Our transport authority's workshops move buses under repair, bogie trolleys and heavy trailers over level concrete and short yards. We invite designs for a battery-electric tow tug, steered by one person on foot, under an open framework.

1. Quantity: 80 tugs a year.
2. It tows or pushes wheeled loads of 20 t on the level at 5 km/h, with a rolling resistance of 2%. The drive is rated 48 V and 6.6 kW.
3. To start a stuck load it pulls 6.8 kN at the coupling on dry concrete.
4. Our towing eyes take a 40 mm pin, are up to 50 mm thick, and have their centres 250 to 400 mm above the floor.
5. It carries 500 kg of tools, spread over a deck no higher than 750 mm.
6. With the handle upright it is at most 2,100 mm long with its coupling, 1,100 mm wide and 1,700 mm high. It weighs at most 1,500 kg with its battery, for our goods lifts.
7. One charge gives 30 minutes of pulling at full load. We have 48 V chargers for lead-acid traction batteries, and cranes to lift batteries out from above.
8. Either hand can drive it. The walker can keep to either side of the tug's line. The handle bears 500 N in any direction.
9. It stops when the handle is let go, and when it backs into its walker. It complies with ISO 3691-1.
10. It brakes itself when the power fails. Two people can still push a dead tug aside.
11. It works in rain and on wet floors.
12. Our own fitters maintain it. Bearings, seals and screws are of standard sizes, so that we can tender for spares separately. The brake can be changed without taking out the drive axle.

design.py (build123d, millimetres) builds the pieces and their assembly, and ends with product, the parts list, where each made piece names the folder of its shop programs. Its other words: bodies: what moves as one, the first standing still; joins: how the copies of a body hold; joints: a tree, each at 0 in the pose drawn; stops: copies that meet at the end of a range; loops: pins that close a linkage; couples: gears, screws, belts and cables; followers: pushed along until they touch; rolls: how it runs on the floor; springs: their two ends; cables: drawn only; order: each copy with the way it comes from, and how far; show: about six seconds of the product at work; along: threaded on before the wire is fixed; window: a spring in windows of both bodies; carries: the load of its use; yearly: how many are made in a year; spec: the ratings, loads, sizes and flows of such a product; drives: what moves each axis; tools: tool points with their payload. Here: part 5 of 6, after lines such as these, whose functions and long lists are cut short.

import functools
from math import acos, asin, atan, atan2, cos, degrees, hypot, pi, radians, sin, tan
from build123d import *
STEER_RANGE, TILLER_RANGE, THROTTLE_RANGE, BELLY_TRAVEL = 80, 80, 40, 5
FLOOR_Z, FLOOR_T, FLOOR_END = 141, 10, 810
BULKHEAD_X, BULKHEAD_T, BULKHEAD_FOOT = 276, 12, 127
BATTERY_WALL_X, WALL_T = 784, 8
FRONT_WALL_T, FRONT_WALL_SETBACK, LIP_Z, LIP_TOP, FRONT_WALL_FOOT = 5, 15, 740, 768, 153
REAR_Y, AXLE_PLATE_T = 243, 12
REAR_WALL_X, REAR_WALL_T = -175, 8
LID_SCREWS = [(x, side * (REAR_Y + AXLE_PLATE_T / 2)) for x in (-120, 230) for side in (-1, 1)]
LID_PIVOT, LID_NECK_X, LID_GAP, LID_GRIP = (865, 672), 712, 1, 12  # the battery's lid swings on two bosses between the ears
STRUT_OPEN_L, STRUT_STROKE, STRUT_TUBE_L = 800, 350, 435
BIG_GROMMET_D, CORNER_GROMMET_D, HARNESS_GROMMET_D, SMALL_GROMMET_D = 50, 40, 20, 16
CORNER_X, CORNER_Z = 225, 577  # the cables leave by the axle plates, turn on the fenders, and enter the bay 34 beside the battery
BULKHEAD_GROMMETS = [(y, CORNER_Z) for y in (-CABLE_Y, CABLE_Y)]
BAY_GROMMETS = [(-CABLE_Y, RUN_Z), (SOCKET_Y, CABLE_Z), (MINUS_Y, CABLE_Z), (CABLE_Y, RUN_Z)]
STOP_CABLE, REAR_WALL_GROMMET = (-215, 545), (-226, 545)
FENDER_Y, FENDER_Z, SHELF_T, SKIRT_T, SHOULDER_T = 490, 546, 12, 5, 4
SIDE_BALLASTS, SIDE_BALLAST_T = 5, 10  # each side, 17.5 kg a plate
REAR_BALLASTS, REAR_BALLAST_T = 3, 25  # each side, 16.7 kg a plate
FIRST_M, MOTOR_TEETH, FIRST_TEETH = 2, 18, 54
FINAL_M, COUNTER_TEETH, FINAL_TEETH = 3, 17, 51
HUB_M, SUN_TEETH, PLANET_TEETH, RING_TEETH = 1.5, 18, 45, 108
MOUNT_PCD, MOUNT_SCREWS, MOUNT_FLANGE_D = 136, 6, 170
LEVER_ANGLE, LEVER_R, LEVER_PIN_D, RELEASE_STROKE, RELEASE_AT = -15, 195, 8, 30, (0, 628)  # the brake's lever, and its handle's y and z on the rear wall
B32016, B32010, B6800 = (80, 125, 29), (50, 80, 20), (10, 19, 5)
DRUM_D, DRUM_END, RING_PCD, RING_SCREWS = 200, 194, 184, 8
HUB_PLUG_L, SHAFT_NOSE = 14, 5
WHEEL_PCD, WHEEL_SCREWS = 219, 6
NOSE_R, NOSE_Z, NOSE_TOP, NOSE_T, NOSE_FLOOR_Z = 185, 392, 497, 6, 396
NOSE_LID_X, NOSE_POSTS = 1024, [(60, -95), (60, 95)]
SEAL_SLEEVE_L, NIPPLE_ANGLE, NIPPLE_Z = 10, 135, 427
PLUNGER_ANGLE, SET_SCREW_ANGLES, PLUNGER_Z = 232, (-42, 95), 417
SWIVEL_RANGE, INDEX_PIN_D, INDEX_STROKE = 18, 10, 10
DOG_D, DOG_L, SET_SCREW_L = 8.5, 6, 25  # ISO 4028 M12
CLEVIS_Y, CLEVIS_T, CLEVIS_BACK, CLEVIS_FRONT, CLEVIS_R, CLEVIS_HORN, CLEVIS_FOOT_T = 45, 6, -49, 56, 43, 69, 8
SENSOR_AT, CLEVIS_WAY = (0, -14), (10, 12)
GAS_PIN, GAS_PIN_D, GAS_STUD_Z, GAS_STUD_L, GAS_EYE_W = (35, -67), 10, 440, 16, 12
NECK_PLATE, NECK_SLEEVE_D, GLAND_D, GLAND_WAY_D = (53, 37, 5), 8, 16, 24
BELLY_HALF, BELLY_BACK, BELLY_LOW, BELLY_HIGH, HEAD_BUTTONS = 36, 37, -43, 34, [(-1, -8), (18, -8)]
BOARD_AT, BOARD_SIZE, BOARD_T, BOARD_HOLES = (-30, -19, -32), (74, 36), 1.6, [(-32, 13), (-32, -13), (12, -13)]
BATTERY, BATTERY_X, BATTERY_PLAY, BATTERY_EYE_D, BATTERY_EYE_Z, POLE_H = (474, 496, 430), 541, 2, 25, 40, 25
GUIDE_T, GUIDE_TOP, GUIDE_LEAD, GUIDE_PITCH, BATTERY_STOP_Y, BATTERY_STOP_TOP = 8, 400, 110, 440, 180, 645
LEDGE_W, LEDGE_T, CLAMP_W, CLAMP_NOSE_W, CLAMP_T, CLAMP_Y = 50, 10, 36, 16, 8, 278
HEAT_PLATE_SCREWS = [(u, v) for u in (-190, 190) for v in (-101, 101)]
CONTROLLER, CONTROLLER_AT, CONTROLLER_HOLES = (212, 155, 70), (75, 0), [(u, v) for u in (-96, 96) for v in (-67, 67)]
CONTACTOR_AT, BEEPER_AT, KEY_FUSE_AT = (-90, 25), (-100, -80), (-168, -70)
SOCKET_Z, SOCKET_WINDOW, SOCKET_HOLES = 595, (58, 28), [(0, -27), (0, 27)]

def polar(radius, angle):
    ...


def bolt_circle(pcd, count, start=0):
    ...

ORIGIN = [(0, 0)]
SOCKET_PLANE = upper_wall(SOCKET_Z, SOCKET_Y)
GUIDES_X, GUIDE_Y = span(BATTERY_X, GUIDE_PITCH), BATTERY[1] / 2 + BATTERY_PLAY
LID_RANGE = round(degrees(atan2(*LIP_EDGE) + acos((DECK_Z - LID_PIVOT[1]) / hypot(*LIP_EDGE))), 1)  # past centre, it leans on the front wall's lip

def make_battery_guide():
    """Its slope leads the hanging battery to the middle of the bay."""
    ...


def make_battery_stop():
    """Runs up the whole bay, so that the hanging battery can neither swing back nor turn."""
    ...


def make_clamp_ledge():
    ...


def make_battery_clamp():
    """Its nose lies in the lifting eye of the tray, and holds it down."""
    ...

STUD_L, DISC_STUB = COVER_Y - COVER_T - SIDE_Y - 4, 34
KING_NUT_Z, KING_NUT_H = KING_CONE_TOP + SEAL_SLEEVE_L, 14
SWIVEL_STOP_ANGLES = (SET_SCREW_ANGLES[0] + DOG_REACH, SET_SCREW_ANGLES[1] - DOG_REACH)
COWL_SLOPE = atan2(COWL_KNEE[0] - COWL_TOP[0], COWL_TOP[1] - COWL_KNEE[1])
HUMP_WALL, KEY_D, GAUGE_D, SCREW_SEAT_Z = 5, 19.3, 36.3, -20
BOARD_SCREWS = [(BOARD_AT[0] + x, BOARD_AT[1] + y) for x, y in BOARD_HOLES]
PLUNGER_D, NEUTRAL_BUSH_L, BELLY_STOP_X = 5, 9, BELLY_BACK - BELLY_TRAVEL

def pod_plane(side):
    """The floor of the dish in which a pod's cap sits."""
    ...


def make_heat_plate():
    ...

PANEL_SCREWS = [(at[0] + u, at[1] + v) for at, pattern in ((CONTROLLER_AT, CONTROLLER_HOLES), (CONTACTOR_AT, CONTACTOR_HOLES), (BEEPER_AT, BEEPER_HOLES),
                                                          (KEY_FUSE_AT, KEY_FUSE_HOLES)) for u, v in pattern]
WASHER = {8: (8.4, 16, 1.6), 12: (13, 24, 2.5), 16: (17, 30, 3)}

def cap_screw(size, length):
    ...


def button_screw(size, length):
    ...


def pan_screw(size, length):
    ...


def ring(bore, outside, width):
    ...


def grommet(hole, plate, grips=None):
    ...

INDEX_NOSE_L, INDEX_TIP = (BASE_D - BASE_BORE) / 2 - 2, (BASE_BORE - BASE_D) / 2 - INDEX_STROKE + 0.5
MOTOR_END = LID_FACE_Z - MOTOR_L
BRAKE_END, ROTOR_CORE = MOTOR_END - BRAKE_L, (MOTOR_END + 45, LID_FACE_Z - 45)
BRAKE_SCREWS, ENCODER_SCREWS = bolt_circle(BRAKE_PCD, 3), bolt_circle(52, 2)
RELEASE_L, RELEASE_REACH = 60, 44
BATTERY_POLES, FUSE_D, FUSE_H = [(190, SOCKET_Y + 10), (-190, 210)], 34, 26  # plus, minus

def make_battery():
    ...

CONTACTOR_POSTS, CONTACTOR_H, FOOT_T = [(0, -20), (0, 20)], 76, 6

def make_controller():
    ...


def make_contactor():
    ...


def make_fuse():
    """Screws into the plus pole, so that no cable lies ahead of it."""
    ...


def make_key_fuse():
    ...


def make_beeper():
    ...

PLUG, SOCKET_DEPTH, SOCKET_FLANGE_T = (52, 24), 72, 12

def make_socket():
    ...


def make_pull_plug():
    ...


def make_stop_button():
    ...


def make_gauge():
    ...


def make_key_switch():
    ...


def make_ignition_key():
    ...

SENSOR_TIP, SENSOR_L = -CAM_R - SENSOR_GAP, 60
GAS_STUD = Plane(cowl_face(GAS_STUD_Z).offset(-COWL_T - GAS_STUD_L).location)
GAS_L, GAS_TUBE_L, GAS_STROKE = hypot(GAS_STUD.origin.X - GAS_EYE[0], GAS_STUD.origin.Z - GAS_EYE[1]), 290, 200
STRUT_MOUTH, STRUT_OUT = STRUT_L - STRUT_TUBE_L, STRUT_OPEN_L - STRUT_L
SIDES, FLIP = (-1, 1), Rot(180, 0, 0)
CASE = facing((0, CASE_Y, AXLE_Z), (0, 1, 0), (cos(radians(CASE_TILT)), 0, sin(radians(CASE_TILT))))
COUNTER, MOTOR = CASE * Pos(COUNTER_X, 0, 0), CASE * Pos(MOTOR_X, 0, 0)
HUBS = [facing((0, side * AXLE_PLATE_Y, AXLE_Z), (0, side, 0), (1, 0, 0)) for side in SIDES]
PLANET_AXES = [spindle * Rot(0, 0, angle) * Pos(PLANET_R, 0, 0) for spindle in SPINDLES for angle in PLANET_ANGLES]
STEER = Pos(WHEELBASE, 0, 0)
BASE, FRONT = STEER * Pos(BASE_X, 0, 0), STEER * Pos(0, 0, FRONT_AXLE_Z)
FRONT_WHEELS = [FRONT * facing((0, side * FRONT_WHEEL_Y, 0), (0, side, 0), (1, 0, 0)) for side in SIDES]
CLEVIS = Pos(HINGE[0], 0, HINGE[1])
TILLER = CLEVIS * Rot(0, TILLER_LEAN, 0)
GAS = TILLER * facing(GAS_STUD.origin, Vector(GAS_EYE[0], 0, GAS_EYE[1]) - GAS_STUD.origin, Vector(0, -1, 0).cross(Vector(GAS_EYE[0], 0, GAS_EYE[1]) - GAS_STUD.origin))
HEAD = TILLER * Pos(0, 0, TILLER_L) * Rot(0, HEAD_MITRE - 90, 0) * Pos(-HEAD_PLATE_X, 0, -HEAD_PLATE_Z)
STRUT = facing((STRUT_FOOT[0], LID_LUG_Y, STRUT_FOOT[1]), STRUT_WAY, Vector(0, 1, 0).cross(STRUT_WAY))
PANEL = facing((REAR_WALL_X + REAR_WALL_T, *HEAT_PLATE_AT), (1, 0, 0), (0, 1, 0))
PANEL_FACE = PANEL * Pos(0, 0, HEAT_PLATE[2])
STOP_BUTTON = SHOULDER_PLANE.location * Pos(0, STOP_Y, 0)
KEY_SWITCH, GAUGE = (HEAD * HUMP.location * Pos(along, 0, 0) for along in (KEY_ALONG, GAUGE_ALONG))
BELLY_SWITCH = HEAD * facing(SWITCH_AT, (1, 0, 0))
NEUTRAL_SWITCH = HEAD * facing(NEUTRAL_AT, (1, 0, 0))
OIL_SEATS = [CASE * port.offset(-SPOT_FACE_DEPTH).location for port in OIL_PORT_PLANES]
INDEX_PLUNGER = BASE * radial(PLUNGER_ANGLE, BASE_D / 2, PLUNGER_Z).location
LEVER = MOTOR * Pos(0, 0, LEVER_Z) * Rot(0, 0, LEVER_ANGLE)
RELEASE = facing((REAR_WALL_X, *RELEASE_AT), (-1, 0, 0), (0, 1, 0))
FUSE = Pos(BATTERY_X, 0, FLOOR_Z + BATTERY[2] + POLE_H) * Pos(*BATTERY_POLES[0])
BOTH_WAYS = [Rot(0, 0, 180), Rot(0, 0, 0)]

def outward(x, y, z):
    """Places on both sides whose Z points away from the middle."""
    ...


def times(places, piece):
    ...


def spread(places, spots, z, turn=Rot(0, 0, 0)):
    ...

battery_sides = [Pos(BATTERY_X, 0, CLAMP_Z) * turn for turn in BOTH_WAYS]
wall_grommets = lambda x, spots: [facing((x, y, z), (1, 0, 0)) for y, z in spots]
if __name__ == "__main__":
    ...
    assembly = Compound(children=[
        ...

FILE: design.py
        *times(spread([HEAD], BOARD_SCREWS, BOARD_AT[2] + BOARD_T), pan_screw(2.9, 9.5)),  # Board screw
        KEY_SWITCH * make_key_switch(),  # Key switch-1
        KEY_SWITCH * Pos(0, 0, -HUMP_WALL) * FLIP * ring(19, 25, 4),  # Key switch nut-1
        KEY_SWITCH * make_ignition_key(),  # Ignition key-1
        GAUGE * make_gauge(),  # Battery gauge-1
        GAUGE * Pos(0, 0, -HUMP_WALL) * FLIP * ring(36, 42, 4),  # Gauge nut-1

        Pos(BATTERY_X, 0, FLOOR_Z) * make_battery(),  # Battery-1
        *times([Pos(x, 0, 0) * turn for turn in BOTH_WAYS for x in GUIDES_X], make_battery_guide()),  # Battery guide
        *times([Pos(0, side * BATTERY_STOP_Y, 0) for side in SIDES], make_battery_stop()),  # Battery stop
        *times(spread(battery_sides, ORIGIN, -LEDGE_T), make_clamp_ledge()),  # Clamp ledge
        *times(battery_sides, make_battery_clamp()),  # Battery clamp
        *times(spread(battery_sides, [(0, CLAMP_Y)], CLAMP_T), cap_screw(10, 20)),  # Battery screw
        FUSE * make_fuse(),  # Main fuse-1
        PANEL * make_heat_plate(),  # Heat plate-1
        *times(spread([PANEL_FACE], HEAT_PLATE_SCREWS, 0), ring(*WASHER[8])),  # Heat plate washer
        *times(spread([PANEL_FACE], HEAT_PLATE_SCREWS, WASHER[8][2]), cap_screw(8, 20)),  # Heat plate screw
        PANEL_FACE * Pos(*CONTROLLER_AT) * make_controller(),  # Controller-1
        PANEL_FACE * Pos(*CONTACTOR_AT) * make_contactor(),  # Contactor-1
        PANEL_FACE * Pos(*KEY_FUSE_AT) * make_key_fuse(),  # Key fuse-1
        PANEL_FACE * Pos(*BEEPER_AT) * make_beeper(),  # Beeper-1
        *times(spread([PANEL_FACE], PANEL_SCREWS, FOOT_T), cap_screw(6, 14)),  # Panel screw
        SOCKET_PLANE.location * make_socket(),  # Power socket-1
        SOCKET_PLANE.location * make_pull_plug(),  # Pull plug-1
        *times(spread([SOCKET_PLANE.location], SOCKET_HOLES, 0), button_screw(6, 16)),  # Socket screw
        STOP_BUTTON * make_stop_button(),  # Stop button-1
        STOP_BUTTON * Pos(0, 0, -SHOULDER_T) * FLIP * ring(22, 30, 6),  # Stop button nut-1
        *times(wall_grommets(BULKHEAD_X, BULKHEAD_GROMMETS) + outward(CORNER_X, REAR_Y, CORNER_Z), grommet(CORNER_GROMMET_D, BULKHEAD_T)),  # Bulkhead grommet
        *times(wall_grommets(BATTERY_WALL_X, BAY_GROMMETS), grommet(BIG_GROMMET_D, WALL_T)),  # Bay grommet
        *times(wall_grommets(REAR_WALL_X, [REAR_WALL_GROMMET]), grommet(SMALL_GROMMET_D, REAR_WALL_T)),  # Small grommet
        outward(STOP_CABLE[0], REAR_Y, STOP_CABLE[1])[0] * grommet(SMALL_GROMMET_D, AXLE_PLATE_T),  # Plate grommet-1
    ])


# ======== The product ========

def run(name, last, first=1):
    return [f"{name}-{number}" for number in range(first, last + 1)]


def of_side(side, **counts):
    """The copies on one side (0 right, 1 left) of pieces that come so many to a side."""
    return [copy for name, count in counts.items() for copy in run(name.replace("_", " ").replace("O ring", "O-ring"), (side + 1) * count, side * count + 1)]


def one(*names):
    return [f"{name}-1" for name in names]


def joined(how, first, *others):
    return [[first, other, how] for other in others]


def paired(how, firsts, seconds):
    return [[first, second, how] for first, second in zip(firsts, seconds)]


def at(place, *point):
    return [round(v, 3) for v in (place * Pos(*point)).position]


def way(place, *direction):
    return [round(v, 6) for v in (place * Pos(*direction)).position - place.position]


def hinge(name, on, place, axis=(0, 1, 0), **more):
    return {"name": name, "type": "hinge", "on": on, "moves": name, "at": at(place, 0, 0, 0), "axis": list(axis), **more}


def slide(name, on, place, direction, stroke, **more):
    return {"name": name, "type": "slide", "on": on, "moves": name, "at": at(place, 0, 0, 0), "axis": way(place, *direction), "range": [0, stroke], **more}


def put(copies, source=None, travel=None, **more):
    return {"put": [copies] if isinstance(copies, str) else copies, **({"from": list(source), "travel": travel} if source else {}), **more}


def group(name, *steps):
    return {"group": name, "steps": list(steps)}


def made(material, finish, *names, **more):
    return {name: {"folder": name.lower().replace(" ", "_"), "material": material, "finish": finish, **more} for name in names}


def bought(title, *names, **more):
    plated = {"finish": ZINC} if title.startswith(("ISO4", "ISO7", "ISO10", "TAPPING")) else {}
    return {name: {"bought": title, **plated, **more} for name in names}


def thread(male, size, pitch, start, end, spots=ORIGIN):
    return [{"male": male, "d": size, "pitch": pitch, "from": [x, y, start], "to": [x, y, end]} for x, y in spots]


def cable(diameter, finish, *runs, radius=None):
    """A cable along corner points, body by body, with bends of that radius or of three and a quarter diameters; it hangs free between two bodies."""
    through = []
    for body, corners in runs:
        points = [Vector(*corner) for corner in corners]
        ways = [(b - a).normalized() for a, b in zip(points, points[1:])]
        through.append((body, points[0], ways[0]))
        for corner, before, after in zip(points[1:], ways, ways[1:]):
            reach = (radius or 3.25 * diameter) * tan(radians(before.get_angle(after)) / 2)
            through += [(body, corner - before * reach, before), (body, corner + after * reach, after)]
        through.append((body, points[-1], ways[-1]))
    return {"d": diameter, "finish": finish, "through": [[body, [round(v, 2) for v in point], [round(v, 4) for v in heading]] for body, point, heading in through]}


BLUE, GREY, BLACK, ZINC, STEEL = "#323c82 paint", "#dedede paint", "#1f1f21 paint", "zinc steel", "steel"
HUB_GREY, RIM_GREY, FRONT_GREY, HEAD_BLACK, RED = "#a9a9a7 paint", "#d6d6d6 paint", "#77777a paint", "#242426 plastic", "#c4161c plastic"
S235, S355, DC01, C45 = "mild steel S235", "structural steel S355", "steel DC01", "steel C45"
CASE_STEEL, ALLOY, FREE_CUTTING = "case-hardening steel 16MnCr5", "alloy steel 42CrMo4", "free-cutting steel 11SMnPb30"
UP, DOWN, FORE, AFT, LEFT, RIGHT = (0, 0, 1), (0, 0, -1), (1, 0, 0), (-1, 0, 0), (0, 1, 0), (0, -1, 0)
OUT, IN, NAMES = (RIGHT, LEFT), (LEFT, RIGHT), ("right", "left")
HEAD_UP, HEAD_DOWN, HEAD_TIP, HEAD_BACK = (way(HEAD, *v) for v in (UP, DOWN, FORE, AFT))
HUMP_OUT, WALL_OUT = way(GAUGE, *UP), way(SOCKET_PLANE.location, *UP)
MOTOR_NAME = "traction motor 48 V AC 6.6 kW 2865 rpm, 22 Nm rated, 40 Nm peak, with pinion shaft m2 z18, shaft seal, keyed tail and winding sensor"
BRAKE_NAME, ENCODER_NAME = "spring-applied brake 48 V 50 W 60 Nm with hand release lever and its inhibit switch", "encoder 12 V, two channels, 64 pulses"
GAS_NAME, SWITCH_NAME = "gas spring 22/10, 800 N, 200 stroke, damped, with ball stud and eye", "sealed plunger switch M12, IP67, 48 V 2 A, changeover, 5 stroke"
NEUTRAL_NAME, INDEX_NAME = "sealed plunger switch M12 with dome, IP67, 48 V 2 A, 5 stroke", "index plunger M16x1.5, hardened pin 10, 10 stroke, with ring"
STRUT_NAME = "gas strut 22/10, 350 N, 350 stroke, 800 long, damped, with two eyes"
RELEASE_NAME = "pull handle M16x1.5 with twist lock and Bowden cable, 30 stroke"
DRIVE_TYRE_NAME, FRONT_TYRE_NAME = "solid press-on tyre 500x220x254 on a steel band", "solid press-on tyre 340x115x127 on a steel band"

PIECES = {
    **made(S235, BLUE, "Floor", "Bulkhead", "Side plate", "Battery wall", "Front wall", "Gusset", "Nose band", "Nose floor", "Lid post", "Rear wall", "Belly plate",
           "Nose rib", "Nose spine", "Motor hatch", "Fender shelf", "Right skirt", "Left skirt", "Right shoulder", "Left shoulder"),
    **made(S355, BLUE, "Axle plate", "Kingpin boss"),
    **made(S355, BLUE, "Ballast stud", threads=thread(False, 16, 2, STUD_L, STUD_L - 34)),
    **made(S235, GREY, "Deck lid", "Nose lid"),
    **made(DC01, GREY, "Side cover face", "Side cover band", "Upper cover top", "Upper cover band"),
    **made(S235, "dark grey paint", "Side ballast", "Rear ballast"),
    **made(FREE_CUTTING, ZINC, "Side spacer", "Rear spacer", "Inner sleeve", "Middle sleeve", "Outer sleeve", "Spring sleeve", "Stop sleeve", "Throttle shaft", "Throttle sleeve"),
    **made(C45, ZINC, "Retaining disc", threads=thread(True, 16, 2, -DISC_STUB, -4)),
    **made(S355, ZINC, "Hitch cheek", "Hitch jaw", "Axle carrier", "Neck plate"),
    **made(DC01, ZINC, "Axle shim"),
    **made(ALLOY, ZINC, "Drop pin", "Hinge pin", "Spring pin"),
    **made("cast iron", "dark grey paint", "Gear case"),
    **made(S355, "dark grey paint", "Gear case lid", "Axle tube", "Tube flange", "End flange"),
    **made(ALLOY, STEEL, "Final wheel", "Planet carrier", "Differential cup"),
    **made(ALLOY, "blackened steel", "Spindle"),
    **made(CASE_STEEL, STEEL, "Countershaft", "First wheel", "Cross pin", "Long half shaft", "Short half shaft", "Planet", "Planet pin"),
    **made("ductile iron", "dark grey paint", "Wheel hub"),
    **made(ALLOY, HUB_GREY, "Ring gear"),
    **made(C45, HUB_GREY, "Hub cover"),
    **made("aluminium 5052-H32", "aluminium", "Rating plate", "Heat plate"),
    **made(S235, RIM_GREY, "Rim barrel", "Rim flange", "Rim disc"),
    **made(S235, FRONT_GREY, "Front rim", "Front disc"),
    **made(S355, FRONT_GREY, "Front hub"),
    **made(S355, BLACK, "Fork crown", "Fork cheek", "Fork rib", "Clevis", "Head bar"),
    **made(C45, "blackened steel", "Kingpin", threads=thread(True, B32010[0], 1.5, KING_NUT_Z - 2, KING_NUT_Z + KING_NUT_H + 1)),
    **made(C45, ZINC, "Front axle", "Base cup", "Base top", "Loop bar"),
    **made(S235, BLACK, "Clevis foot", threads=thread(False, 12, 1, CLEVIS_FOOT_T, 0, [SENSOR_AT]) + thread(False, GLAND_D, 1.5, 0, CLEVIS_FOOT_T, [CLEVIS_WAY])),
    **made(S235, BLACK, "Heel stop", "Tiller tube", "Heel plate", "Sensor cam", "Tiller cowl", "Stud pad", "Hinge sleeve", "Stop bar", "Head plate", "Harness guide"),
    **made("ASA", HEAD_BLACK, "Head neck", "Lower shell", "Upper shell", "Right loop", "Left loop", "Throttle crank"),
    **made("ASA", "#2fc85a plastic", "Right paddle", "Left paddle"),
    **made("ASA", RED, "Belly button"),
    **made("ASA", "#e2e2e2 plastic", "Pod cap"),
    **made("spring steel", STEEL, "Belly spring", "Throttle spring"),
    **made("FR4", "green", "Head board"),
    **made(S235, BLUE, "Nose brace", "Lid boss", "Cable lug", "Cable guard", "Battery guide", "Battery stop", "Clamp ledge"),
    **made(S235, GREY, "Motor lid", "Lid lug"),
    **made(S235, ZINC, "Strut lug"),
    **made(S355, ZINC, "Battery clamp"),
    **made(DC01, ZINC, "Hitch shim"),
    **made(ALLOY, STEEL, "Carrier cap"),
    **made(C45, STEEL, "Seal sleeve"),
    **made("foam", "black rubber", "Neck gasket"),

    # Screws in metal are set with thread locker, except under a lock nut; those of lids and ballast, and the retaining discs, have a nylon patch
    **bought("ISO10642 M5x16", "Lid screw", "Strut screw"), **bought("ISO10642 M8x25", "Cap screw"), **bought("ISO10642 M8x35", "Case screw"), **bought("ISO10642 M10x25", "Base screw"),
    **bought("ISO7089 M8", "Heat plate washer"), **bought("ISO7089 M12", "Ballast washer"), **bought("ISO7089 M16", "Cheek washer", "Hitch washer"),
    **bought("ISO4017 M12x130", "Ballast bolt"), **bought("ISO4035 M12x1", "Sensor nut"),
    **bought("ISO4017 M16x40", "Axle bolt"), **bought("ISO4017 M16x30", "Carrier bolt", "Hitch bolt"),
    **bought("ISO4762 M4x12", "Encoder screw"), **bought("ISO4762 M6x14", "Panel screw"), **bought("ISO4762 M6x25", "Neck screw"),
    **bought("ISO4762 M8x20", "Clevis screw", "Heat plate screw"), **bought("ISO4762 M8x25", "Differential screw"), **bought("ISO4762 M8x35", "Ring screw"),
    **bought("ISO4762 M8x75", "Brake screw"), **bought("ISO4762 M10x16", "Stop screw"), **bought("ISO4762 M10x20", "Battery screw"),
    **bought("ISO4762 M10x25", "Wheel screw", "Kingpin screw"), **bought("ISO4762 M10x30", "Motor screw", "Tube screw", "Carrier screw"),
    **bought("ISO4762 M12x50", "Steering stop screw", "Spindle screw"), **bought("ISO7040 M12", "Steering stop nut"),
    **bought("ISO7380 M6x12", "Hatch screw"), **bought("ISO7380 M5x10", "Clip screw"), **bought("GLAND M16", "Harness gland"),
    **bought("dog point set screw ISO 4028 M12x25", "Base set screw", material=C45, finish=ZINC, threads=thread(True, 12, 1.75, 0, DOG_L - SET_SCREW_L)),
    **bought("shoulder screw ISO 7379 12x10, M10", "Lid pin", material=ALLOY, finish=ZINC, threads=thread(True, 10, 1.5, 0, -16)),
    **bought("grease nipple DIN 71412 A M6x1", "Grease nipple", material=C45, finish=ZINC, threads=thread(True, 6, 1, 0, -6)),
    **bought("spring pin ISO 8752 3x20", "Throttle pin", material="spring steel", finish=STEEL),
    **bought("spring cotter clip DIN 11024 size 4, wire 3.6", "Cotter", material="spring steel", finish=ZINC, flexible=True),
    **bought("spacer sleeve 6.2x8x12", "Neck sleeve", material=C45, finish=ZINC),
    **bought("shim ring DIN 988 80x100x0.5", "Bearing shim", material="spring steel", finish=STEEL),
    **bought("P-clip for a 4 cable", "Sensor cable clip", material="PA6", finish="black plastic"), **bought("P-clip for an 8 cable", "Harness clip", material="PA6", finish="black plastic"),
    **bought("P-clip for a 12 cable", "Power cable clip", material="PA6", finish="black plastic"),
    **bought("ISO7380 M6x10", "Stud screw", finish="blackened steel"), **bought("ISO7380 M6x16", "Socket screw"), **bought("ISO7045 M3x6", "Plate screw"),
    **bought("TAPPING 2.9x9.5", "Board screw"), **bought("TAPPING 4.2x38", "Shell screw"), **bought("TAPPING 4.2x25", "Loop screw"),
    **bought("ISO2338 3x30", "Lock pin"), **bought("ISO2338 8x30", "Case dowel"), **bought("ISO2338 12x36", "Carrier dowel"),
    **bought("ISO2338 8x20", "Cap dowel", "Swivel stop"), **bought("ISO2338 4x28", "Throttle peg"),
    **bought("stainless dowel pin ISO 2338 6x50", "Belly pin", material="stainless steel 304", finish=STEEL),
    **bought("dry plain bush 6x8x10, PTFE lined", "Belly bush", material="PTFE", finish="grey plastic"),
    **bought("NdFeB ring magnet 25x10x8, magnetised across, nickel plated", "Magnet", material=C45, finish="chrome", grams=25),  # its poles lie along the head, so the sensor reads 0 at neutral
    **bought("hardened thrust washer 14x24x1.5", "Spider washer", material="bearing steel 100Cr6", finish=STEEL),
    **bought("hardened thrust washer 40x50x1", "Side gear washer", material="bearing steel 100Cr6", finish=STEEL),
    **bought("thrust washer AS 2542 25x42x1", "Planet washer", material="bearing steel 100Cr6", finish=STEEL),
    **bought("ORING 67x2", "Pilot O-ring", material="rubber NBR"), **bought("ORING 163x3", "Hub O-ring", material="rubber NBR"), **bought("ORING 170x3", "Cover O-ring", material="rubber NBR"),
    **bought("parallel key DIN 6885 A 8x7x25", "Key", material=C45, finish=STEEL),
    **bought("support ring DIN 988 25x35x2", "Support ring", material="spring steel", finish=STEEL),
    **bought("snap ring for bores SB 175, 5 x 2.5", "Cover circlip", material="spring steel", finish="grey paint", flexible=True),
    **bought("DIN6799 12", "Hinge circlip"), **bought("DIN6799 8", "Spring circlip"),
    **bought("self-locking slotted nut GUK M50x1.5", "Kingpin nut", material=C45, finish=ZINC, threads=thread(False, B32010[0], 1.5, 0, KING_NUT_H)),
    **bought("screw plug M20x1.5 with captive NBR seal", "Hub plug", material=C45, finish=ZINC, threads=thread(True, 20, 1.5, 0, -HUB_PLUG_L)),
    **bought("screw plug M16x1.5 with captive NBR seal", "Drain plug", "Level plug", material=C45, finish=ZINC, threads=thread(True, 16, 1.5, 0, -12)),
    **bought("breather M16x1.5 with captive NBR seal", "Breather", material="brass C360", finish="brass", threads=thread(True, 16, 1.5, 0, -14)),
    **bought(INDEX_NAME, "Index plunger", material=C45, finish=ZINC, threads=thread(True, 16, 1.5, 0, -INDEX_NOSE_L)), **bought(INDEX_NAME, "Index pin", material=ALLOY, finish=ZINC),
    **bought("ball bearing 6010 50x80x16", "Differential bearing inner", "Differential bearing outer", material="bearing steel 100Cr6", finish=STEEL),
    **bought("BEARING 6205", "Countershaft bearing inner", "Countershaft bearing outer"),
    **bought("sealed ball bearing 6206-2RS C3 30x62x16", "Front bearing inner", "Front bearing outer", material="bearing steel 100Cr6", finish=STEEL),
    **bought("tapered roller bearing 32016 X 80x125x29", "Hub bearing cone", "Hub bearing cup", material="bearing steel 100Cr6", finish=STEEL),
    **bought("tapered roller bearing 32010 X 50x80x20", "Steering bearing cone", "Steering bearing cup", material="bearing steel 100Cr6", finish=STEEL),
    **bought("needle roller bearing HK 2526 25x32x26", "Needle bearing", material="bearing steel 100Cr6", finish=STEEL, grams=45),
    **bought("radial shaft seal 100x125x12 NBR", "Hub seal", material="rubber NBR", finish="black rubber"),
    **bought("radial shaft seal 60x80x8 NBR", "Steering seal", material="rubber NBR", finish="black rubber"),
    **bought("radial shaft seal 30x42x7 NBR", "Shaft seal", material="rubber NBR", finish="black rubber"),
    **bought("flanged plastic bush 10x12x10", "Guide bush", material="acetal (POM)", finish="black plastic"),
    **bought("flanged bronze bush 16x20x20", "Hinge bush", material="sintered bronze", finish="bronze"),
    **bought("sealed ball bearing 6800-2RS 10x19x5", "Throttle bearing inner", "Throttle bearing outer", material="bearing steel 100Cr6", finish=STEEL),
    **bought("forged differential side gear m3.5 z16, splined m1.25 z18", "Side gear", material=CASE_STEEL, finish=STEEL),
    **bought("forged differential spider gear m3.5 z10, flat back", "Spider gear", material=CASE_STEEL, finish=STEEL),
    **bought(DRIVE_TYRE_NAME, "Drive tyre", material="rubber NR", finish="#2b2b2b rubber"), **bought(DRIVE_TYRE_NAME, "Drive tyre band", material=S355, finish=BLACK),
    **bought(FRONT_TYRE_NAME, "Front tyre", material="rubber NR", finish="#2b2b2b rubber"), **bought(FRONT_TYRE_NAME, "Front tyre band", material=S355, finish=BLACK),
    **bought("grommet 40 for 12 plate", "Bulkhead grommet", material="rubber EPDM", finish="black rubber"),
    **bought("grommet 50 for 8 plate", "Bay grommet", material="rubber EPDM", finish="black rubber"),
    **bought("grommet 16 for 12 plate", "Plate grommet", material="rubber EPDM", finish="black rubber"),
    **bought("grommet 16 for 8 plate", "Small grommet", material="rubber EPDM", finish="black rubber"),
    **bought("strain-relief grommet 20 for 3 plate, gripping an 8 cable", "Tiller grommet", material="rubber EPDM", finish="black rubber"),
    **bought(GAS_NAME, "Gas spring stud", material=C45, finish=ZINC, threads=thread(False, 6, 1, GAS_STUD_L, 7.6)),
    **bought(GAS_NAME, "Gas spring tube", material=C45, finish=BLACK, grams=380), **bought(GAS_NAME, "Gas spring rod", material=C45, finish="chrome"),
    **bought(STRUT_NAME, "Lid strut tube", material=C45, finish=BLACK, grams=520), **bought(STRUT_NAME, "Lid strut rod", material=C45, finish="chrome"),
    **bought(MOTOR_NAME, "Motor", material="aluminium A356", finish=BLACK, grams=25000, threads=thread(False, 8, 1.25, MOTOR_END, MOTOR_END + 18, BRAKE_SCREWS)),
    **bought(MOTOR_NAME, "Motor rotor", material=CASE_STEEL, finish=STEEL, grams=11500),
    **bought(BRAKE_NAME, "Brake", material=C45, finish=ZINC, grams=6000, threads=thread(False, 4, 0.7, BRAKE_END, BRAKE_END + 10, ENCODER_SCREWS)),
    **bought(BRAKE_NAME, "Brake disc", material=C45, finish="brown paint", grams=450),
    **bought(BRAKE_NAME, "Brake lever", material=C45, finish=ZINC),
    **bought(RELEASE_NAME, "Release guide", material=C45, finish=ZINC, threads=thread(True, 16, 1.5, 0, 1 - RELEASE_L)), **bought(RELEASE_NAME, "Release handle", material="PA6", finish="black plastic", grams=60),
    **bought("knurled panel nut M16x1.5", "Release nut", material="brass C360", finish=ZINC, threads=thread(False, 16, 1.5, 0, 6)),
    **bought("Bowden cable adjuster M8", "Cable adjuster", material="brass C360", finish=ZINC, threads=thread(True, 8, 1.25, 0, -14)),
    **bought(ENCODER_NAME, "Encoder", material="PBT-GF30", finish="black plastic", grams=60), **bought(ENCODER_NAME, "Encoder ring", material=C45, finish=STEEL, grams=30),
    **bought("lead-acid traction battery 48 V 210 Ah, 24 cells in a steel tray with lifting lugs", "Battery", material="PP", finish="dark grey plastic", grams=300000,
             threads=thread(False, 10, 1.5, BATTERY[2] + POLE_H, BATTERY[2] + POLE_H - 18, BATTERY_POLES[:1])),
    **bought("AC motor controller 48 V 350 A with brake, contactor and beeper outputs", "Controller", material="PBT-GF30", finish="black plastic", grams=3000),
    **bought("sealed line contactor 48 V 250 A", "Contactor", material="bakelite", finish="black plastic", grams=700),
    **bought("insulated pole fuse 300 A 80 V with M10 stud", "Main fuse", material="bakelite", finish="brown plastic", grams=120, threads=thread(True, 10, 1.5, 0, -15)),
    **bought("blade fuse 3 A 58 V in its holder", "Key fuse", material="PA6", finish="black plastic", grams=25),
    **bought("beeper 48 V 1 W", "Beeper", material="ABS", finish="black plastic", grams=40),
    **bought("battery socket 320 A, four contacts, panel mount", "Power socket", material="PC", finish=RED, grams=300,
             threads=thread(False, 6, 1, -FRONT_WALL_T, -FRONT_WALL_T - SOCKET_FLANGE_T, SOCKET_HOLES)),
    **bought("bridging plug 320 A, two poles, with pull handle", "Pull plug", material="PC", finish=RED, grams=280),
    **bought("emergency stop switch M22, 48 V 6 A, two break contacts", "Stop button", material="PA6", finish=RED, grams=60, threads=thread(True, 22, 1.5, 0, -16)),
    **bought("knurled panel nut M22x1.5", "Stop button nut", material="PA6", finish="black plastic", threads=thread(False, 22, 1.5, 0, 6)),
    **bought("sealed key switch M19, 48 V 5 A", "Key switch", material="zinc", finish="chrome", grams=45, threads=thread(True, 19, 1, 0, -16)),
    **bought("sealed key switch M19, 48 V 5 A", "Ignition key", material="PA6", finish=RED, grams=8),
    **bought("knurled panel nut M19x1", "Key switch nut", material="brass C360", finish=ZINC, threads=thread(False, 19, 1, 0, 4)),
    **bought("sealed battery gauge and hour meter 48 V 1 W, M36", "Battery gauge", material="PC", finish="black plastic", grams=35, threads=thread(True, 36, 1.5, 0, -16)),
    **bought("knurled panel nut M36x1.5", "Gauge nut", material="PA6", finish="black plastic", threads=thread(False, 36, 1.5, 0, 4)),
    **bought(SWITCH_NAME, "Belly switch", material="PA6", finish="black plastic", grams=12, threads=thread(True, 12, 1, 0, -14)),
    **bought(SWITCH_NAME, "Belly plunger", material="acetal (POM)", finish="white plastic", grams=1),
    **bought(NEUTRAL_NAME, "Neutral switch", material="PA6", finish="black plastic", grams=12, threads=thread(True, 12, 1, NEUTRAL_BUSH_L, -4)),
    **bought(NEUTRAL_NAME, "Neutral plunger", material="acetal (POM)", finish="white plastic", grams=1),
    **bought("sealed push button M12, 48 V 2 A", "Head button", material="PA6", finish="#e0c02a plastic", grams=6, threads=thread(True, 12, 1, 0, -14)),
    **bought("knurled panel nut M12x1", "Switch nut", material="brass C360", finish=ZINC, threads=thread(False, 12, 1, 0, 3)),
    **bought("inductive sensor M12x1, 10 to 60 V, 4 mm", "Tiller sensor", material="brass C360", finish="chrome", grams=30, threads=thread(True, 12, 1, -4, 2 - SENSOR_L)),
}

BODIES = {
    "chassis": one("Floor"),
    **{f"{name} wheel": of_side(side, Wheel_hub=1, Hub_bearing_cup=2, Hub_seal=1, Hub_O_ring=1, Ring_gear=1, Ring_screw=RING_SCREWS, Hub_cover=1, Cover_O_ring=1, Cover_circlip=1,
                                Hub_plug=2, Rating_plate=1, Plate_screw=2, Rim_barrel=1, Rim_flange=1, Rim_disc=1, Drive_tyre=1, Drive_tyre_band=1,
                                Wheel_screw=WHEEL_SCREWS) for side, name in enumerate(NAMES)},
    **{f"planet {k}": [f"Planet-{k}", f"Needle bearing-{k}"] for k in range(1, 7)},
    "differential": [*one("Differential cup", "Final wheel", "Cross pin", "Lock pin", "Long half shaft", "Short half shaft"), *run("Differential screw", 6), *run("Side gear", 2),
                     *run("Side gear washer", 2), *run("Spider gear", 2), *run("Spider washer", 2), *run("Differential bearing inner", 2)],
    "countershaft": [*one("Countershaft", "First wheel", "Key", "Support ring"), *run("Countershaft bearing inner", 2)],
    "rotor": one("Motor rotor", "Brake disc", "Encoder ring"),
    "steering": [*one("Fork crown", "Fork rib", "Kingpin", "Kingpin nut", "Seal sleeve", "Steering stop screw", "Stop sleeve", "Steering stop nut", "Front axle", "Middle sleeve",
                      "Sensor cable clip", "Harness clip", "Base cup", "Index plunger"), *run("Kingpin screw", 6), *run("Base screw", 4),
                 *(copy for side in (0, 1) for copy in of_side(side, Fork_cheek=1, Steering_bearing_cone=1, Axle_carrier=1, Inner_sleeve=1, Outer_sleeve=1, Front_bearing_inner=2,
                                                               Cheek_washer=2, Axle_bolt=1, Carrier_bolt=1, Base_set_screw=1, Clip_screw=1))],
    "index pin": one("Index pin"),
    "swivel": [*one("Base top", "Clevis", "Clevis foot", "Heel stop", "Tiller sensor", "Sensor nut", "Harness gland", "Hinge pin", "Hinge circlip", "Spring pin", "Spring circlip"),
               *run("Swivel stop", 2), *run("Clevis screw", 4), *run("Spring sleeve", 2)],
    **{f"{name} front wheel": of_side(side, Front_hub=1, Front_disc=1, Front_rim=1, Front_tyre=1, Front_tyre_band=1, Front_bearing_outer=2) for side, name in enumerate(NAMES)},
    "tiller": [*one("Tiller tube", "Tiller cowl", "Hinge sleeve", "Stop bar", "Tiller grommet", "Gas spring stud", "Stud screw", "Heel plate", "Sensor cam", "Stud pad",
                    "Harness guide", "Guide bush", "Head plate", "Head neck", "Neck gasket", "Neck plate", "Loop bar", "Lower shell", "Upper shell",
                    "Right loop", "Left loop", "Belly switch", "Head board", "Key switch", "Key switch nut", "Ignition key", "Battery gauge", "Gauge nut",
                    "Neutral switch", "Belly spring"), *run("Throttle spring", 2), *run("Hinge bush", 2), *run("Stop screw", 2), *run("Neck sleeve", 4), *run("Neck screw", 4), *run("Shell screw", 4),
               *run("Loop screw", 4), *run("Throttle bearing outer", 4), *run("Board screw", 3), *run("Switch nut", 4), *run("Head button", 2),
               "Harness gland-2", *run("Head bar", 2), *run("Belly pin", 2), *run("Pod cap", 2)],
    "gas tube": one("Gas spring tube"),
    "gas rod": one("Gas spring rod"),
    "throttle": [*one("Throttle shaft", "Throttle crank", "Throttle peg", "Magnet", "Right paddle", "Left paddle"), *run("Throttle pin", 3),
                 *run("Throttle sleeve", 2), *run("Throttle bearing inner", 4)],
    "belly button": ["Belly button-1", *run("Belly bush", 4)],
    "belly plunger": one("Belly plunger"),
    "neutral plunger": one("Neutral plunger"),
    "deck lid": ["Deck lid-1", *run("Lid lug", 2), "Strut lug-1", *run("Strut screw", 2), "Lid pin-4"],
    "strut rod": one("Lid strut rod"),
    "strut tube": one("Lid strut tube"),
    "brake lever": one("Brake lever"),
    "release handle": one("Release handle"),
}

JOINS = [
    # MIG fillet welds
    *joined("weld", "Floor-1", "Bulkhead-1", *run("Side plate", 2), "Battery wall-1"),
    *joined("weld", "Bulkhead-1", *run("Side plate", 2), *run("Axle plate", 2)),
    *joined("weld", "Battery wall-1", *run("Side plate", 2), *run("Gusset", 2), "Nose band-1"),
    *joined("weld", "Nose floor-1", "Nose band-1", "Kingpin boss-1", *run("Lid post", 2)),
    *joined("weld", "Nose band-1", *run("Gusset", 2), *run("Nose rib", 3)), *joined("weld", "Battery wall-1", "Nose spine-1"),
    *joined("weld", "Nose floor-1", *run("Nose rib", 3), "Nose spine-1"), *joined("weld", "Kingpin boss-1", *run("Nose rib", 3), "Nose spine-1"),
    *joined("weld", "Front wall-1", *run("Side plate", 2), *run("Gusset", 2), "Nose band-1"), *joined("weld", "Floor-1", *run("Gusset", 2), *run("Battery guide", 4)),
    *(join for side in (0, 1) for join in [
        *joined("weld", f"Nose brace-{side + 1}", "Battery wall-1", "Nose band-1", f"Side plate-{side + 1}"),
        *joined("weld", f"Side plate-{side + 1}", *of_side(side, Battery_guide=2, Clamp_ledge=1, Lid_boss=1))]),
    *joined("weld", "Bulkhead-1", *run("Battery stop", 2), "Cable lug-1"), *joined("weld", "Deck lid-1", *run("Lid lug", 2)),
    *joined("weld", "Side plate-2", "Lid boss-3"), *paired("weld", run("Fender shelf", 2), run("Cable guard", 2)),
    *joined("weld", "Rear wall-1", *run("Axle plate", 2)), *joined("weld", "Belly plate-1", *run("Axle plate", 2)),
    *paired("weld", run("Axle plate", 2), run("Fender shelf", 2)), *paired("weld", run("Fender shelf", 2), one("Right skirt", "Left skirt")),
    *paired("weld", one("Right skirt", "Left skirt"), one("Right shoulder", "Left shoulder")), *paired("weld", run("Side plate", 2), run("Ballast stud", 2)),
    *paired("weld", run("Side cover face", 2), run("Side cover band", 2)), *paired("weld", run("Upper cover top", 2), run("Upper cover band", 2)),
    *joined("weld", "Hitch jaw-1", *run("Hitch cheek", 2)), *joined("weld", "Hitch jaw-2", *run("Hitch cheek", 2)),
    *joined("weld", "Axle tube-1", "Tube flange-1", "End flange-1"),
    *paired("weld", run("Rim barrel", 2), run("Rim disc", 2)), *paired("weld", run("Rim barrel", 2), run("Rim flange", 2)),
    *paired("weld", run("Front disc", 2), run("Front hub", 2)), *paired("weld", run("Front disc", 2), run("Front rim", 2)),
    *joined("weld", "Fork crown-1", *run("Fork cheek", 2), "Fork rib-1"), *joined("weld", "Clevis-1", "Clevis foot-1", "Heel stop-1"),
    *joined("weld", "Tiller tube-1", "Hinge sleeve-1", "Stop bar-1", "Head plate-1", "Tiller cowl-1", "Heel plate-1", "Sensor cam-1", "Harness guide-1"),
    *joined("weld", "Tiller cowl-1", "Stud pad-1"), *joined("weld", "Head plate-1", *run("Head bar", 2)),
    # Press fits
    *paired("press", run("Rim barrel", 2), run("Drive tyre band", 2)), *paired("press", run("Front rim", 2), run("Front tyre band", 2)),
    *joined("press", "Gear case-1", *run("Case dowel", 2)),
    *joined("press", "Differential cup-1", "Differential bearing inner-1"), *joined("press", "Final wheel-1", "Differential bearing inner-2"),
    *joined("press", "Countershaft-1", *run("Countershaft bearing inner", 2)),
    *(join for side in (0, 1) for join in [
        *joined("press", f"Wheel hub-{side + 1}", *of_side(side, Hub_bearing_cup=2, Hub_seal=1)), *joined("press", f"Spindle-{side + 1}", *of_side(side, Carrier_dowel=3, Shaft_seal=1)),
        *joined("press", f"Planet carrier-{side + 1}", *of_side(side, Planet_pin=3, Cap_dowel=3)), *joined("press", f"Front hub-{side + 1}", *of_side(side, Front_bearing_outer=2))]),
    *paired("press", run("Planet", 6), run("Needle bearing", 6)),
    *joined("press", "Kingpin boss-1", *run("Steering bearing cup", 2), *run("Steering seal", 2)), *joined("press", "Hinge sleeve-1", *run("Hinge bush", 2)),
    *joined("press", "Throttle shaft-1", *run("Throttle pin", 3)), *paired("press", one("Right paddle", "Left paddle"), ["Throttle pin-1", "Throttle pin-3"]),
    *joined("press", "Base top-1", *run("Swivel stop", 2)),
    *joined("press", "Harness guide-1", "Guide bush-1"), *joined("press", "Belly button-1", *run("Belly bush", 4)),
    *joined("press", "Power socket-1", "Pull plug-1"),  # only the sprung contacts hold the plug, and a hand pulls it out
    # Others
    *joined("glue", "Throttle crank-1", "Magnet-1", "Throttle peg-1"), *joined("glue", "Head neck-1", "Neck gasket-1"),
    *joined("glue", "Lower shell-1", *run("Belly pin", 2)), *paired("glue", one("Right loop", "Left loop"), run("Pod cap", 2)),
    *joined("rests", "Battery-1", "Floor-1"), *joined("rests", "Drop pin-1", "Hitch jaw-2"), *joined("snap", "Cotter-1", "Drop pin-1"),
]

JOINTS = [
    hinge("right wheel", "chassis", HUBS[0]), hinge("left wheel", "chassis", HUBS[1]),
    *(hinge(f"planet {k + 1}", "chassis", place) for k, place in enumerate(PLANET_AXES)),
    hinge("differential", "chassis", CASE), hinge("countershaft", "chassis", COUNTER), hinge("rotor", "chassis", MOTOR),
    hinge("steering", "chassis", STEER * Pos(0, 0, NOSE_Z), UP, range=[-STEER_RANGE, STEER_RANGE], holds_by="hand"),
    *(hinge(f"{name} front wheel", "steering", place) for name, place in zip(NAMES, FRONT_WHEELS)),
    slide("index pin", "steering", INDEX_PLUNGER, UP, INDEX_STROKE),
    hinge("swivel", "steering", BASE * Pos(0, 0, PLUNGER_Z), UP, range=[-SWIVEL_RANGE, SWIVEL_RANGE], after={"index pin": INDEX_STROKE}, holds_by=one("Index pin", "Base top")),
    hinge("tiller", "swivel", CLEVIS, range=[0, TILLER_RANGE], holds_by="hand"),
    hinge("gas tube", "tiller", GAS, range=[-8, 8]),  # a ball socket, which only swings in this plane
    {"name": "gas rod", "type": "slide", "on": "gas tube", "moves": "gas rod", "at": at(GAS, 0, 0, GAS_TUBE_L), "axis": way(GAS, *UP), "range": [5 - GAS_STROKE, 5]},
    hinge("throttle", "tiller", HEAD, range=[-THROTTLE_RANGE, THROTTLE_RANGE]),
    slide("belly button", "tiller", HEAD * Pos(BELLY_BACK, 0, 0), AFT, BELLY_TRAVEL),
    slide("belly plunger", "tiller", BELLY_SWITCH, DOWN, BELLY_TRAVEL), slide("neutral plunger", "tiller", NEUTRAL_SWITCH, DOWN, BELLY_TRAVEL),
    hinge("deck lid", "chassis", Pos(LID_PIVOT[0], 0, LID_PIVOT[1]), range=[0, LID_RANGE], holds_by="hand"),
    hinge("strut rod", "chassis", STRUT, range=[-8, 8]),
    {"name": "strut tube", "type": "slide", "on": "strut rod", "moves": "strut tube", "at": at(STRUT, 0, 0, STRUT_MOUTH), "axis": way(STRUT, *UP),
     "range": [round(STRUT_OUT - STRUT_STROKE, 1), round(STRUT_OUT, 1)]},
    slide("release handle", "chassis", RELEASE, UP, RELEASE_STROKE, holds_by=one("Release handle", "Release guide")),
    hinge("brake lever", "chassis", LEVER, way(LEVER, *RIGHT), range=[0, round(degrees(RELEASE_STROKE / LEVER_R), 2)]),
]

COUPLES = [
    *({"follows": f"planet {k}", "drive": "right wheel", "ratio": RING_TEETH / PLANET_TEETH, "between": [f"Planet-{k}", "Ring gear-1"]} for k in (1, 2, 3)),
    {"follows": "differential", "drive": "planet 1", "ratio": -PLANET_TEETH / SUN_TEETH, "between": ["Long half shaft-1", "Planet-1"]},
    *({"follows": f"planet {k}", "drive": "differential", "ratio": -SUN_TEETH / PLANET_TEETH, "between": [f"Planet-{k}", "Short half shaft-1"]} for k in (4, 5, 6)),
    {"follows": "left wheel", "drive": "planet 4", "ratio": PLANET_TEETH / RING_TEETH, "between": ["Ring gear-2", "Planet-4"]},
    {"follows": "countershaft", "drive": "differential", "ratio": -FINAL_TEETH / COUNTER_TEETH, "between": ["Countershaft-1", "Final wheel-1"]},
    {"follows": "rotor", "drive": "countershaft", "ratio": -FIRST_TEETH / MOTOR_TEETH, "between": ["Motor rotor-1", "First wheel-1"]},
    {"follows": "brake lever", "drive": "release handle", "ratio": round(degrees(1 / LEVER_R), 4), "cable": True},
]


def chassis_steps():
    return [
        group("nose", put("Nose floor-1"), put("Kingpin boss-1", UP, 90), put([*run("Nose rib", 3), "Nose spine-1", *run("Lid post", 2)], UP, 70), put("Nose band-1", FORE, 500)),
        *(group(f"{name} fender", put(f"Fender shelf-{side + 1}"), put(f"{name.title()} skirt-1", OUT[side], 80), put(f"{name.title()} shoulder-1", UP, 260),
                put(f"Cable guard-{side + 1}", UP, 20)) for side, name in enumerate(NAMES)),
        group("bay", put("Battery wall-1"), put("Side plate-1", RIGHT, 30), put("Side plate-2", LEFT, 30)),
        group("tail", put("Rear wall-1"), put("Axle plate-1", RIGHT, 30), put("Axle plate-2", LEFT, 30)),
        put("Floor-1"), put("@bay", UP, 40), put("Bulkhead-1", AFT, 40), put(run("Battery guide", 4), UP, 540), put(run("Battery stop", 2), FORE, 40), put("Cable lug-1", AFT, 40),
        *(put([f"Clamp ledge-{side + 1}", f"Lid boss-{side + 1}"], IN[side], 40) for side in (0, 1)), put("Lid boss-3", RIGHT, 40),
        put(run("Gusset", 2), FORE, 60), put("@nose", FORE, 260), put(run("Nose brace", 2), FORE, 260), put("Front wall-1", FORE, 500), put("Ballast stud-1", RIGHT, 130), put("Ballast stud-2", LEFT, 130),
        put("@tail", AFT, 40), put("Belly plate-1", DOWN, 60), put("@right fender", RIGHT, 260), put("@left fender", LEFT, 260),
        put("Stop button-1", way(STOP_BUTTON, *UP), 60), put("Stop button nut-1", way(STOP_BUTTON, *DOWN), 50),
    ]


def transaxle_steps():
    return [
        group("differential", put("Differential cup-1"), put("Side gear washer-1", LEFT, 60), put("Side gear-1", LEFT, 70), put(run("Spider gear", 2), LEFT, 60),
              put(run("Spider washer", 2), LEFT, 50), put("Cross pin-1", way(CASE, *FORE), 110), put("Lock pin-1", LEFT, 40), put("Side gear-2", LEFT, 40),
              put("Side gear washer-2", LEFT, 30), put("Final wheel-1", LEFT, 40), put(run("Differential screw", 6), RIGHT, 80),
              put(["Differential bearing inner-1", "Differential bearing outer-1"], RIGHT, 30), put(["Differential bearing inner-2", "Differential bearing outer-2"], LEFT, 30)),
        group("countershaft", put("Countershaft-1"), put("Key-1", way(CASE, *FORE), 30), put("First wheel-1", RIGHT, 60), put("Support ring-1", RIGHT, 30),
              put(["Countershaft bearing inner-1", "Countershaft bearing outer-1"], RIGHT, 30), put(["Countershaft bearing inner-2", "Countershaft bearing outer-2"], LEFT, 30)),
        group("gear train", put("@differential"), put("@countershaft", way(CASE, *FORE), 80)),
        group("motor", put(one("Motor", "Motor rotor")), put(one("Brake", "Brake disc", "Brake lever"), RIGHT, 100), put(run("Brake screw", 3), RIGHT, 90),
              put(one("Encoder", "Encoder ring"), RIGHT, 40), put(run("Encoder screw", 2), RIGHT, 40)),
        group("axle tube", put("Axle tube-1"), put("Tube flange-1", LEFT, 20), put("End flange-1", RIGHT, 20)),
        group("transaxle", put("Gear case-1"), put(run("Case dowel", 2), RIGHT, 30),
              *(put(plug, way(seat, *UP), 30) for plug, seat in zip(one("Drain plug", "Level plug", "Breather"), OIL_SEATS)), put("@gear train", RIGHT, 140), put("Gear case lid-1", RIGHT, 40), put(run("Case screw", 8), RIGHT, 50),
              put("@axle tube", RIGHT, 30),
              *(put(f"Tube screw-{k + 1}", path=[[0, -45, 0], way(CASE, *spot, 0)]) for k, spot in enumerate(bolt_circle(2 * MOUNT_FLANGE_D, 4, 45))),
              put("@motor", path=[[0, -60, 0], way(CASE, 250, 0, 0)]), put(run("Motor screw", 4), RIGHT, 40)),
        put("@transaxle", UP, 560), put("Axle shim-1", UP, 560),
    ]


def hub_steps(side):
    name, out, inward, part = NAMES[side], OUT[side], IN[side], lambda **counts: of_side(side, **counts)
    cones, cups, planets = part(Hub_bearing_cone=2), part(Hub_bearing_cup=2), range(3 * side + 1, 3 * side + 4)
    return [
        group(f"{name} spindle", put(part(Spindle=1)), put(f"Axle shim-{side + 2}", inward, 40), put(part(Pilot_O_ring=1, Shaft_seal=1), inward, 20)), put(f"@{name} spindle", out, 40),
        put(part(Spindle_screw=MOUNT_SCREWS), out, 130), put(part(Carrier_dowel=3), out, 40), put(part(Motor_hatch=1), out, 30), put(part(Hatch_screw=2), out, 30),
        group(f"{name} hub", put(part(Wheel_hub=1)), put([cones[0], cups[0]], inward, 60), put(part(Hub_seal=1), inward, 30), put([cones[1], cups[1]], out, 60),
              put(part(Hub_O_ring=1), out, 20), put(part(Ring_gear=1), out, 30), put(part(Ring_screw=RING_SCREWS), inward, 70)),
        group(f"{name} carrier", put(part(Planet_carrier=1)), put(part(Planet_pin=3, Cap_dowel=3), out, 70)),
        put(f"@{name} hub", out, 220), put(part(Bearing_shim=1), out, 140), put(f"@{name} carrier", out, 140), put(part(Carrier_screw=3), out, 160),
        put(("Long half shaft-1", "Short half shaft-1")[side], out, 640),
        *(group(f"planet {k}", put(f"Planet-{k}"), put(f"Needle bearing-{k}", out, 40)) for k in planets),
        put([f"Planet washer-{k}" for k in planets], out, 80), put([f"@planet {k}" for k in planets], out, 140), put([f"Planet washer-{k + 6}" for k in planets], out, 50),
        put(part(Carrier_cap=1), out, 50), put(part(Cap_screw=3), out, 60),
        group(f"{name} hub cover", put(part(Hub_cover=1)), put(part(Cover_O_ring=1), inward, 20), put(part(Hub_plug=2), out, 30), put(part(Rating_plate=1), out, 20), put(part(Plate_screw=2), out, 20)),
        put(f"@{name} hub cover", out, 80), put(part(Cover_circlip=1), out, 60),
        group(f"{name} wheel", put(part(Rim_barrel=1)), put(part(Rim_disc=1), inward, 110), put(part(Rim_flange=1), out, 20), put(part(Drive_tyre=1, Drive_tyre_band=1), inward, 240)),
        put(f"@{name} wheel", out, 260), put(part(Wheel_screw=WHEEL_SCREWS), out, 160),
    ]


def fork_steps():
    wheels = []
    for side, name in enumerate(NAMES):
        inner, outer = of_side(side, Front_bearing_inner=2), of_side(side, Front_bearing_outer=2)
        wheels.append(group(f"{name} front wheel", put(f"Front hub-{side + 1}"), put(f"Front disc-{side + 1}", OUT[side], 70), put(f"Front rim-{side + 1}", OUT[side], 110),
                            put(of_side(side, Front_tyre=1, Front_tyre_band=1), IN[side], 120), put([inner[0], outer[0]], IN[side], 40), put(f"Inner sleeve-{side + 1}", OUT[side], 100),
                            put([inner[1], outer[1]], OUT[side], 40)))
    return [
        put(["Steering bearing cone-1", "Steering bearing cup-1"], DOWN, 60), put("Steering seal-1", DOWN, 40),
        group("fork", put("Fork crown-1"), put([*run("Fork cheek", 2), "Fork rib-1"], DOWN, 30), put("Kingpin-1", DOWN, 320), put(run("Kingpin screw", 6), DOWN, 260)),
        put("@fork", DOWN, 120), put(["Steering bearing cone-2", "Steering bearing cup-2"], UP, 80), put("Steering seal-2", UP, 60), put("Seal sleeve-1", UP, 60),
        put("Kingpin nut-1", UP, 60), put("Grease nipple-1", (*polar(1, NIPPLE_ANGLE), 0), 20),
        put("Stop sleeve-1", UP, 130), put("Steering stop screw-1", DOWN, 70), put("Steering stop nut-1", UP, 110),
        put(one("Sensor cable clip", "Harness clip"), DOWN, 40), put(run("Clip screw", 2), DOWN, 40),
        put("Base cup-1", UP, 40), put(run("Base screw", 4), DOWN, 50), *wheels,
        group("front axle", put("Front axle-1"), put("Middle sleeve-1", LEFT, 200), *(step for side, name in enumerate(NAMES) for step in (
            put(f"@{name} front wheel", OUT[side], 140), put(f"Outer sleeve-{side + 1}", OUT[side], 40), put(f"Axle carrier-{side + 1}", OUT[side], 30)))),
        put("@front axle", DOWN, 240),
        *(step for side in (0, 1) for step in (put([f"Cheek washer-{side + 1}", f"Cheek washer-{side + 3}"], OUT[side], 20), put([f"Axle bolt-{side + 1}", f"Carrier bolt-{side + 1}"], OUT[side], 60))),
        group("base top", put("Base top-1"), *(put(f"Swivel stop-{k + 1}", (*polar(1, angle), 0), 30) for k, angle in enumerate(SWIVEL_STOP_ANGLES))), put("@base top", UP, 60),
        put(one("Index plunger", "Index pin"), way(INDEX_PLUNGER, *UP), 45),
        *(put(f"Base set screw-{k + 1}", (*polar(1, angle), 0), 30) for k, angle in enumerate(SET_SCREW_ANGLES)),
        group("clevis", put("Clevis-1"), put("Heel stop-1", FORE, 120), put("Clevis foot-1", FORE, 120), put("Tiller sensor-1", DOWN, 70),
              put("Sensor nut-1", path=[[0, 0, 48], [90, 0, 0]]), put("Harness gland-1", DOWN, 20)),
        put("@clevis", UP, 40), put(run("Clevis screw", 4), UP, 180),
    ]


def tiller_steps():
    bearing = lambda number, source: put([f"Throttle bearing inner-{number}", f"Throttle bearing outer-{number}"], source, 50)
    return [
        group("cowl", put("Tiller cowl-1"), put("Stud pad-1", way(TILLER * GAS_STUD.location, *DOWN), 60)),
        group("arm", put("Tiller tube-1"), put(one("Hinge sleeve", "Stop bar"), LEFT, 100), put("Head plate-1", HEAD_TIP, 20), put("Heel plate-1", way(TILLER, *DOWN), 20),
              put(one("Sensor cam", "Harness guide"), way(TILLER, *FORE), 20), put(run("Head bar", 2), HEAD_TIP, 20), put("@cowl", way(TILLER, *FORE), 40),
              put("Guide bush-1", way(TILLER, *UP), 15), put("Tiller grommet-1", way(TILLER, *FORE), 20), put("Hinge bush-1", RIGHT, 30), put("Hinge bush-2", LEFT, 30),
              put("Stop screw-1", RIGHT, 30), put("Stop screw-2", LEFT, 30),
              put(one("Gas spring stud", "Gas spring tube", "Gas spring rod"), way(TILLER, sin(COWL_SLOPE), 0, -cos(COWL_SLOPE)), 520), put("Stud screw-1", way(TILLER * GAS_STUD.location, *UP), 20)),
        put("@arm", FORE, 120), put("Hinge pin-1", RIGHT, 120), put("Hinge circlip-1", FORE, 70), put(run("Spring sleeve", 2), FORE, 50), put("Spring pin-1", RIGHT, 120), put("Spring circlip-1", FORE, 40),
        put("Harness gland-2", HEAD_TIP, 20), put("Head neck-1", HEAD_TIP, 200), put(run("Neck sleeve", 4), HEAD_TIP, 140),
        put("Neck plate-1", HEAD_TIP, 140), put(run("Neck screw", 4), HEAD_TIP, 160),
        put(one("Key switch", "Ignition key"), HUMP_OUT, 40), put("Key switch nut-1", path=[way(GAUGE, 0, 0, -26), way(HEAD, 110, 0, 0)]),
        put("Battery gauge-1", HUMP_OUT, 30), put("Gauge nut-1", path=[way(GAUGE, 0, 0, -28), way(HEAD, 80, 0, 0)]),
        group("throttle", put("Throttle shaft-1"), put("Throttle crank-1", RIGHT, 120), put("Throttle pin-2", HEAD_UP, 30), put("Throttle peg-1", LEFT, 40),
              put("Throttle spring-1", RIGHT, 100), put("Throttle spring-2", LEFT, 70), put("Magnet-1", RIGHT, 80),
              bearing(1, RIGHT), bearing(2, LEFT), put("Throttle sleeve-1", RIGHT, 40), put("Throttle sleeve-2", LEFT, 40), put("Right paddle-1", RIGHT, 50), put("Left paddle-1", LEFT, 50),
              put(["Throttle pin-1", "Throttle pin-3"], HEAD_UP, 70), bearing(3, RIGHT), bearing(4, LEFT)),
        group("head top", put("Upper shell-1"), put(run("Head button", 2), HEAD_UP, 30), put(run("Switch nut", 3, 2), HEAD_DOWN, 50)),
        group("belly button", put("Belly button-1"), put(run("Belly bush", 2), HEAD_BACK, 45), put(run("Belly bush", 4, 3), HEAD_BACK, 25)),
        group("head", put("Lower shell-1"), put(run("Belly pin", 2), HEAD_TIP, 60), put("Head board-1", HEAD_UP, 60), put(run("Board screw", 3), HEAD_UP, 60),
              put(one("Belly switch", "Belly plunger"), HEAD_TIP, 70), put("Switch nut-1", path=[way(HEAD, -16, 0, 0), way(HEAD, 0, 0, 50)]), put("Belly spring-1", HEAD_TIP, 40),
              put("@belly button", HEAD_TIP, 50), put("@throttle", HEAD_UP, 90), put("Switch nut-4", HEAD_UP, 50),
              put(one("Neutral switch", "Neutral plunger"), path=[way(HEAD, -24, 0, 0), way(HEAD, 0, 0, 50)]), put("@head top", HEAD_UP, 70)),
        put("Neck gasket-1", HEAD_TIP, 90), put("@head", HEAD_TIP, 90), put(run("Shell screw", 4), HEAD_DOWN, 80),
        put("Right loop-1", RIGHT, 60), put("Loop bar-1", LEFT, 220), put("Left loop-1", LEFT, 100),
        put(run("Loop screw", 4), HEAD_DOWN, 50), *(put(f"Pod cap-{k}", way(HEAD * pod_plane(side).location, *UP), 15) for k, side in enumerate(SIDES, 1)),
    ]


def fitting_steps():
    return [
        put(run("Bulkhead grommet", 2), FORE, 30), *(put(f"Bulkhead grommet-{side + 3}", IN[side], 30) for side in (0, 1)),
        put(run("Bay grommet", len(BAY_GROMMETS)), AFT, 30), put("Small grommet-1", FORE, 30), put("Plate grommet-1", LEFT, 30),
        group("panel", put("Heat plate-1"), put(one("Controller", "Contactor", "Key fuse", "Beeper"), FORE, 20), put(run("Panel screw", len(PANEL_SCREWS)), FORE, 100)),
        put("@panel", UP, 300), put(run("Heat plate washer", 4), FORE, 30), put(run("Heat plate screw", 4), FORE, 30),
        put("Power socket-1", path=[way(SOCKET_PLANE.location, *move) for move in ((0, 0, -20), (-300, 0, 0))]), put(run("Socket screw", 2), WALL_OUT, 30), put("Pull plug-1", WALL_OUT, 50),
        put(one("Release guide", "Release handle"), AFT, 70), put("Release nut-1", FORE, 70), put("Cable adjuster-1", LEFT, 30),
        put(run("Power cable clip", 4), LEFT, 30), put(run("Clip screw", 6, 3), LEFT, 30),
        put([*run("Harness clip", 3, 2), *run("Sensor cable clip", 3, 2)], RIGHT, 30), put(run("Clip screw", 10, 7), RIGHT, 30),
        group("lid strut", put(one("Lid strut tube", "Lid strut rod")), put("Strut lug-1", LEFT, 20), put("Lid pin-4", RIGHT, 40)),
        put("@lid strut", RIGHT, 60), put("Lid pin-3", RIGHT, 40),
        put("Battery-1", UP, 660), *(put(f"Battery clamp-{side + 1}", path=[[0, 14 * OUT[side][1], 0], [0, 0, 80]]) for side in (0, 1)), put(run("Battery screw", 2), UP, 60), put("Main fuse-1", UP, 70),
        group("deck lid", put("Deck lid-1"), put(run("Lid lug", 2), UP, 20)), put("@deck lid", path=[[-80, 0, 0], [0, 0, 160]]),
        put("Lid pin-1", LEFT, 40), put("Lid pin-2", RIGHT, 40), put(run("Strut screw", 2), UP, 30),
        *(step for side, name in enumerate(NAMES) for step in [
            *(put(copy, OUT[side], 130) for copy in of_side(side, Side_ballast=SIDE_BALLASTS)), put(f"Side spacer-{side + 1}", OUT[side], 60),
            group(f"{name} side cover", put(f"Side cover face-{side + 1}"), put(f"Side cover band-{side + 1}", IN[side], 20)), put(f"@{name} side cover", OUT[side], 130),
            put(f"Retaining disc-{side + 1}", OUT[side], 50),
            group(f"{name} upper cover", put(f"Upper cover top-{side + 1}"), put(f"Upper cover band-{side + 1}", DOWN, 20))]),
        *(put(run("Rear ballast", 2 * k + 2, 2 * k + 1), UP, 130) for k in range(REAR_BALLASTS)), put(run("Rear spacer", 2), UP, 60),
        put(["@right upper cover", "@left upper cover"], UP, 130), put(run("Ballast washer", 2), UP, 20), put(run("Ballast bolt", 2), UP, 150),
        put(one("Motor lid", "Nose lid"), UP, 40), put(run("Lid screw", len(LID_SCREWS) + len(NOSE_POSTS)), UP, 30),
    ]


HITCH_STEPS = [
    group("hitch", put("Hitch jaw-1"), put("Hitch cheek-1", RIGHT, 20), put("Hitch cheek-2", LEFT, 20), put("Hitch jaw-2", UP, 40)), put("@hitch", AFT, 140),
    put(run("Hitch shim", 2), AFT, 140), *(put(run(name, 8)[side::2], IN[side], 50) for side in (0, 1) for name in ("Hitch washer", "Hitch bolt")),
    put("Drop pin-1", UP, 170), put("Cotter-1", LEFT, 70),
]


def on_panel(part_at, spot, height):
    return at(PANEL_FACE, part_at[0] + spot[0], part_at[1] + spot[1], height)


def ahead(point, x):
    """The point straight ahead of a terminal on the heat plate, at x."""
    return (x, point[1], point[2])
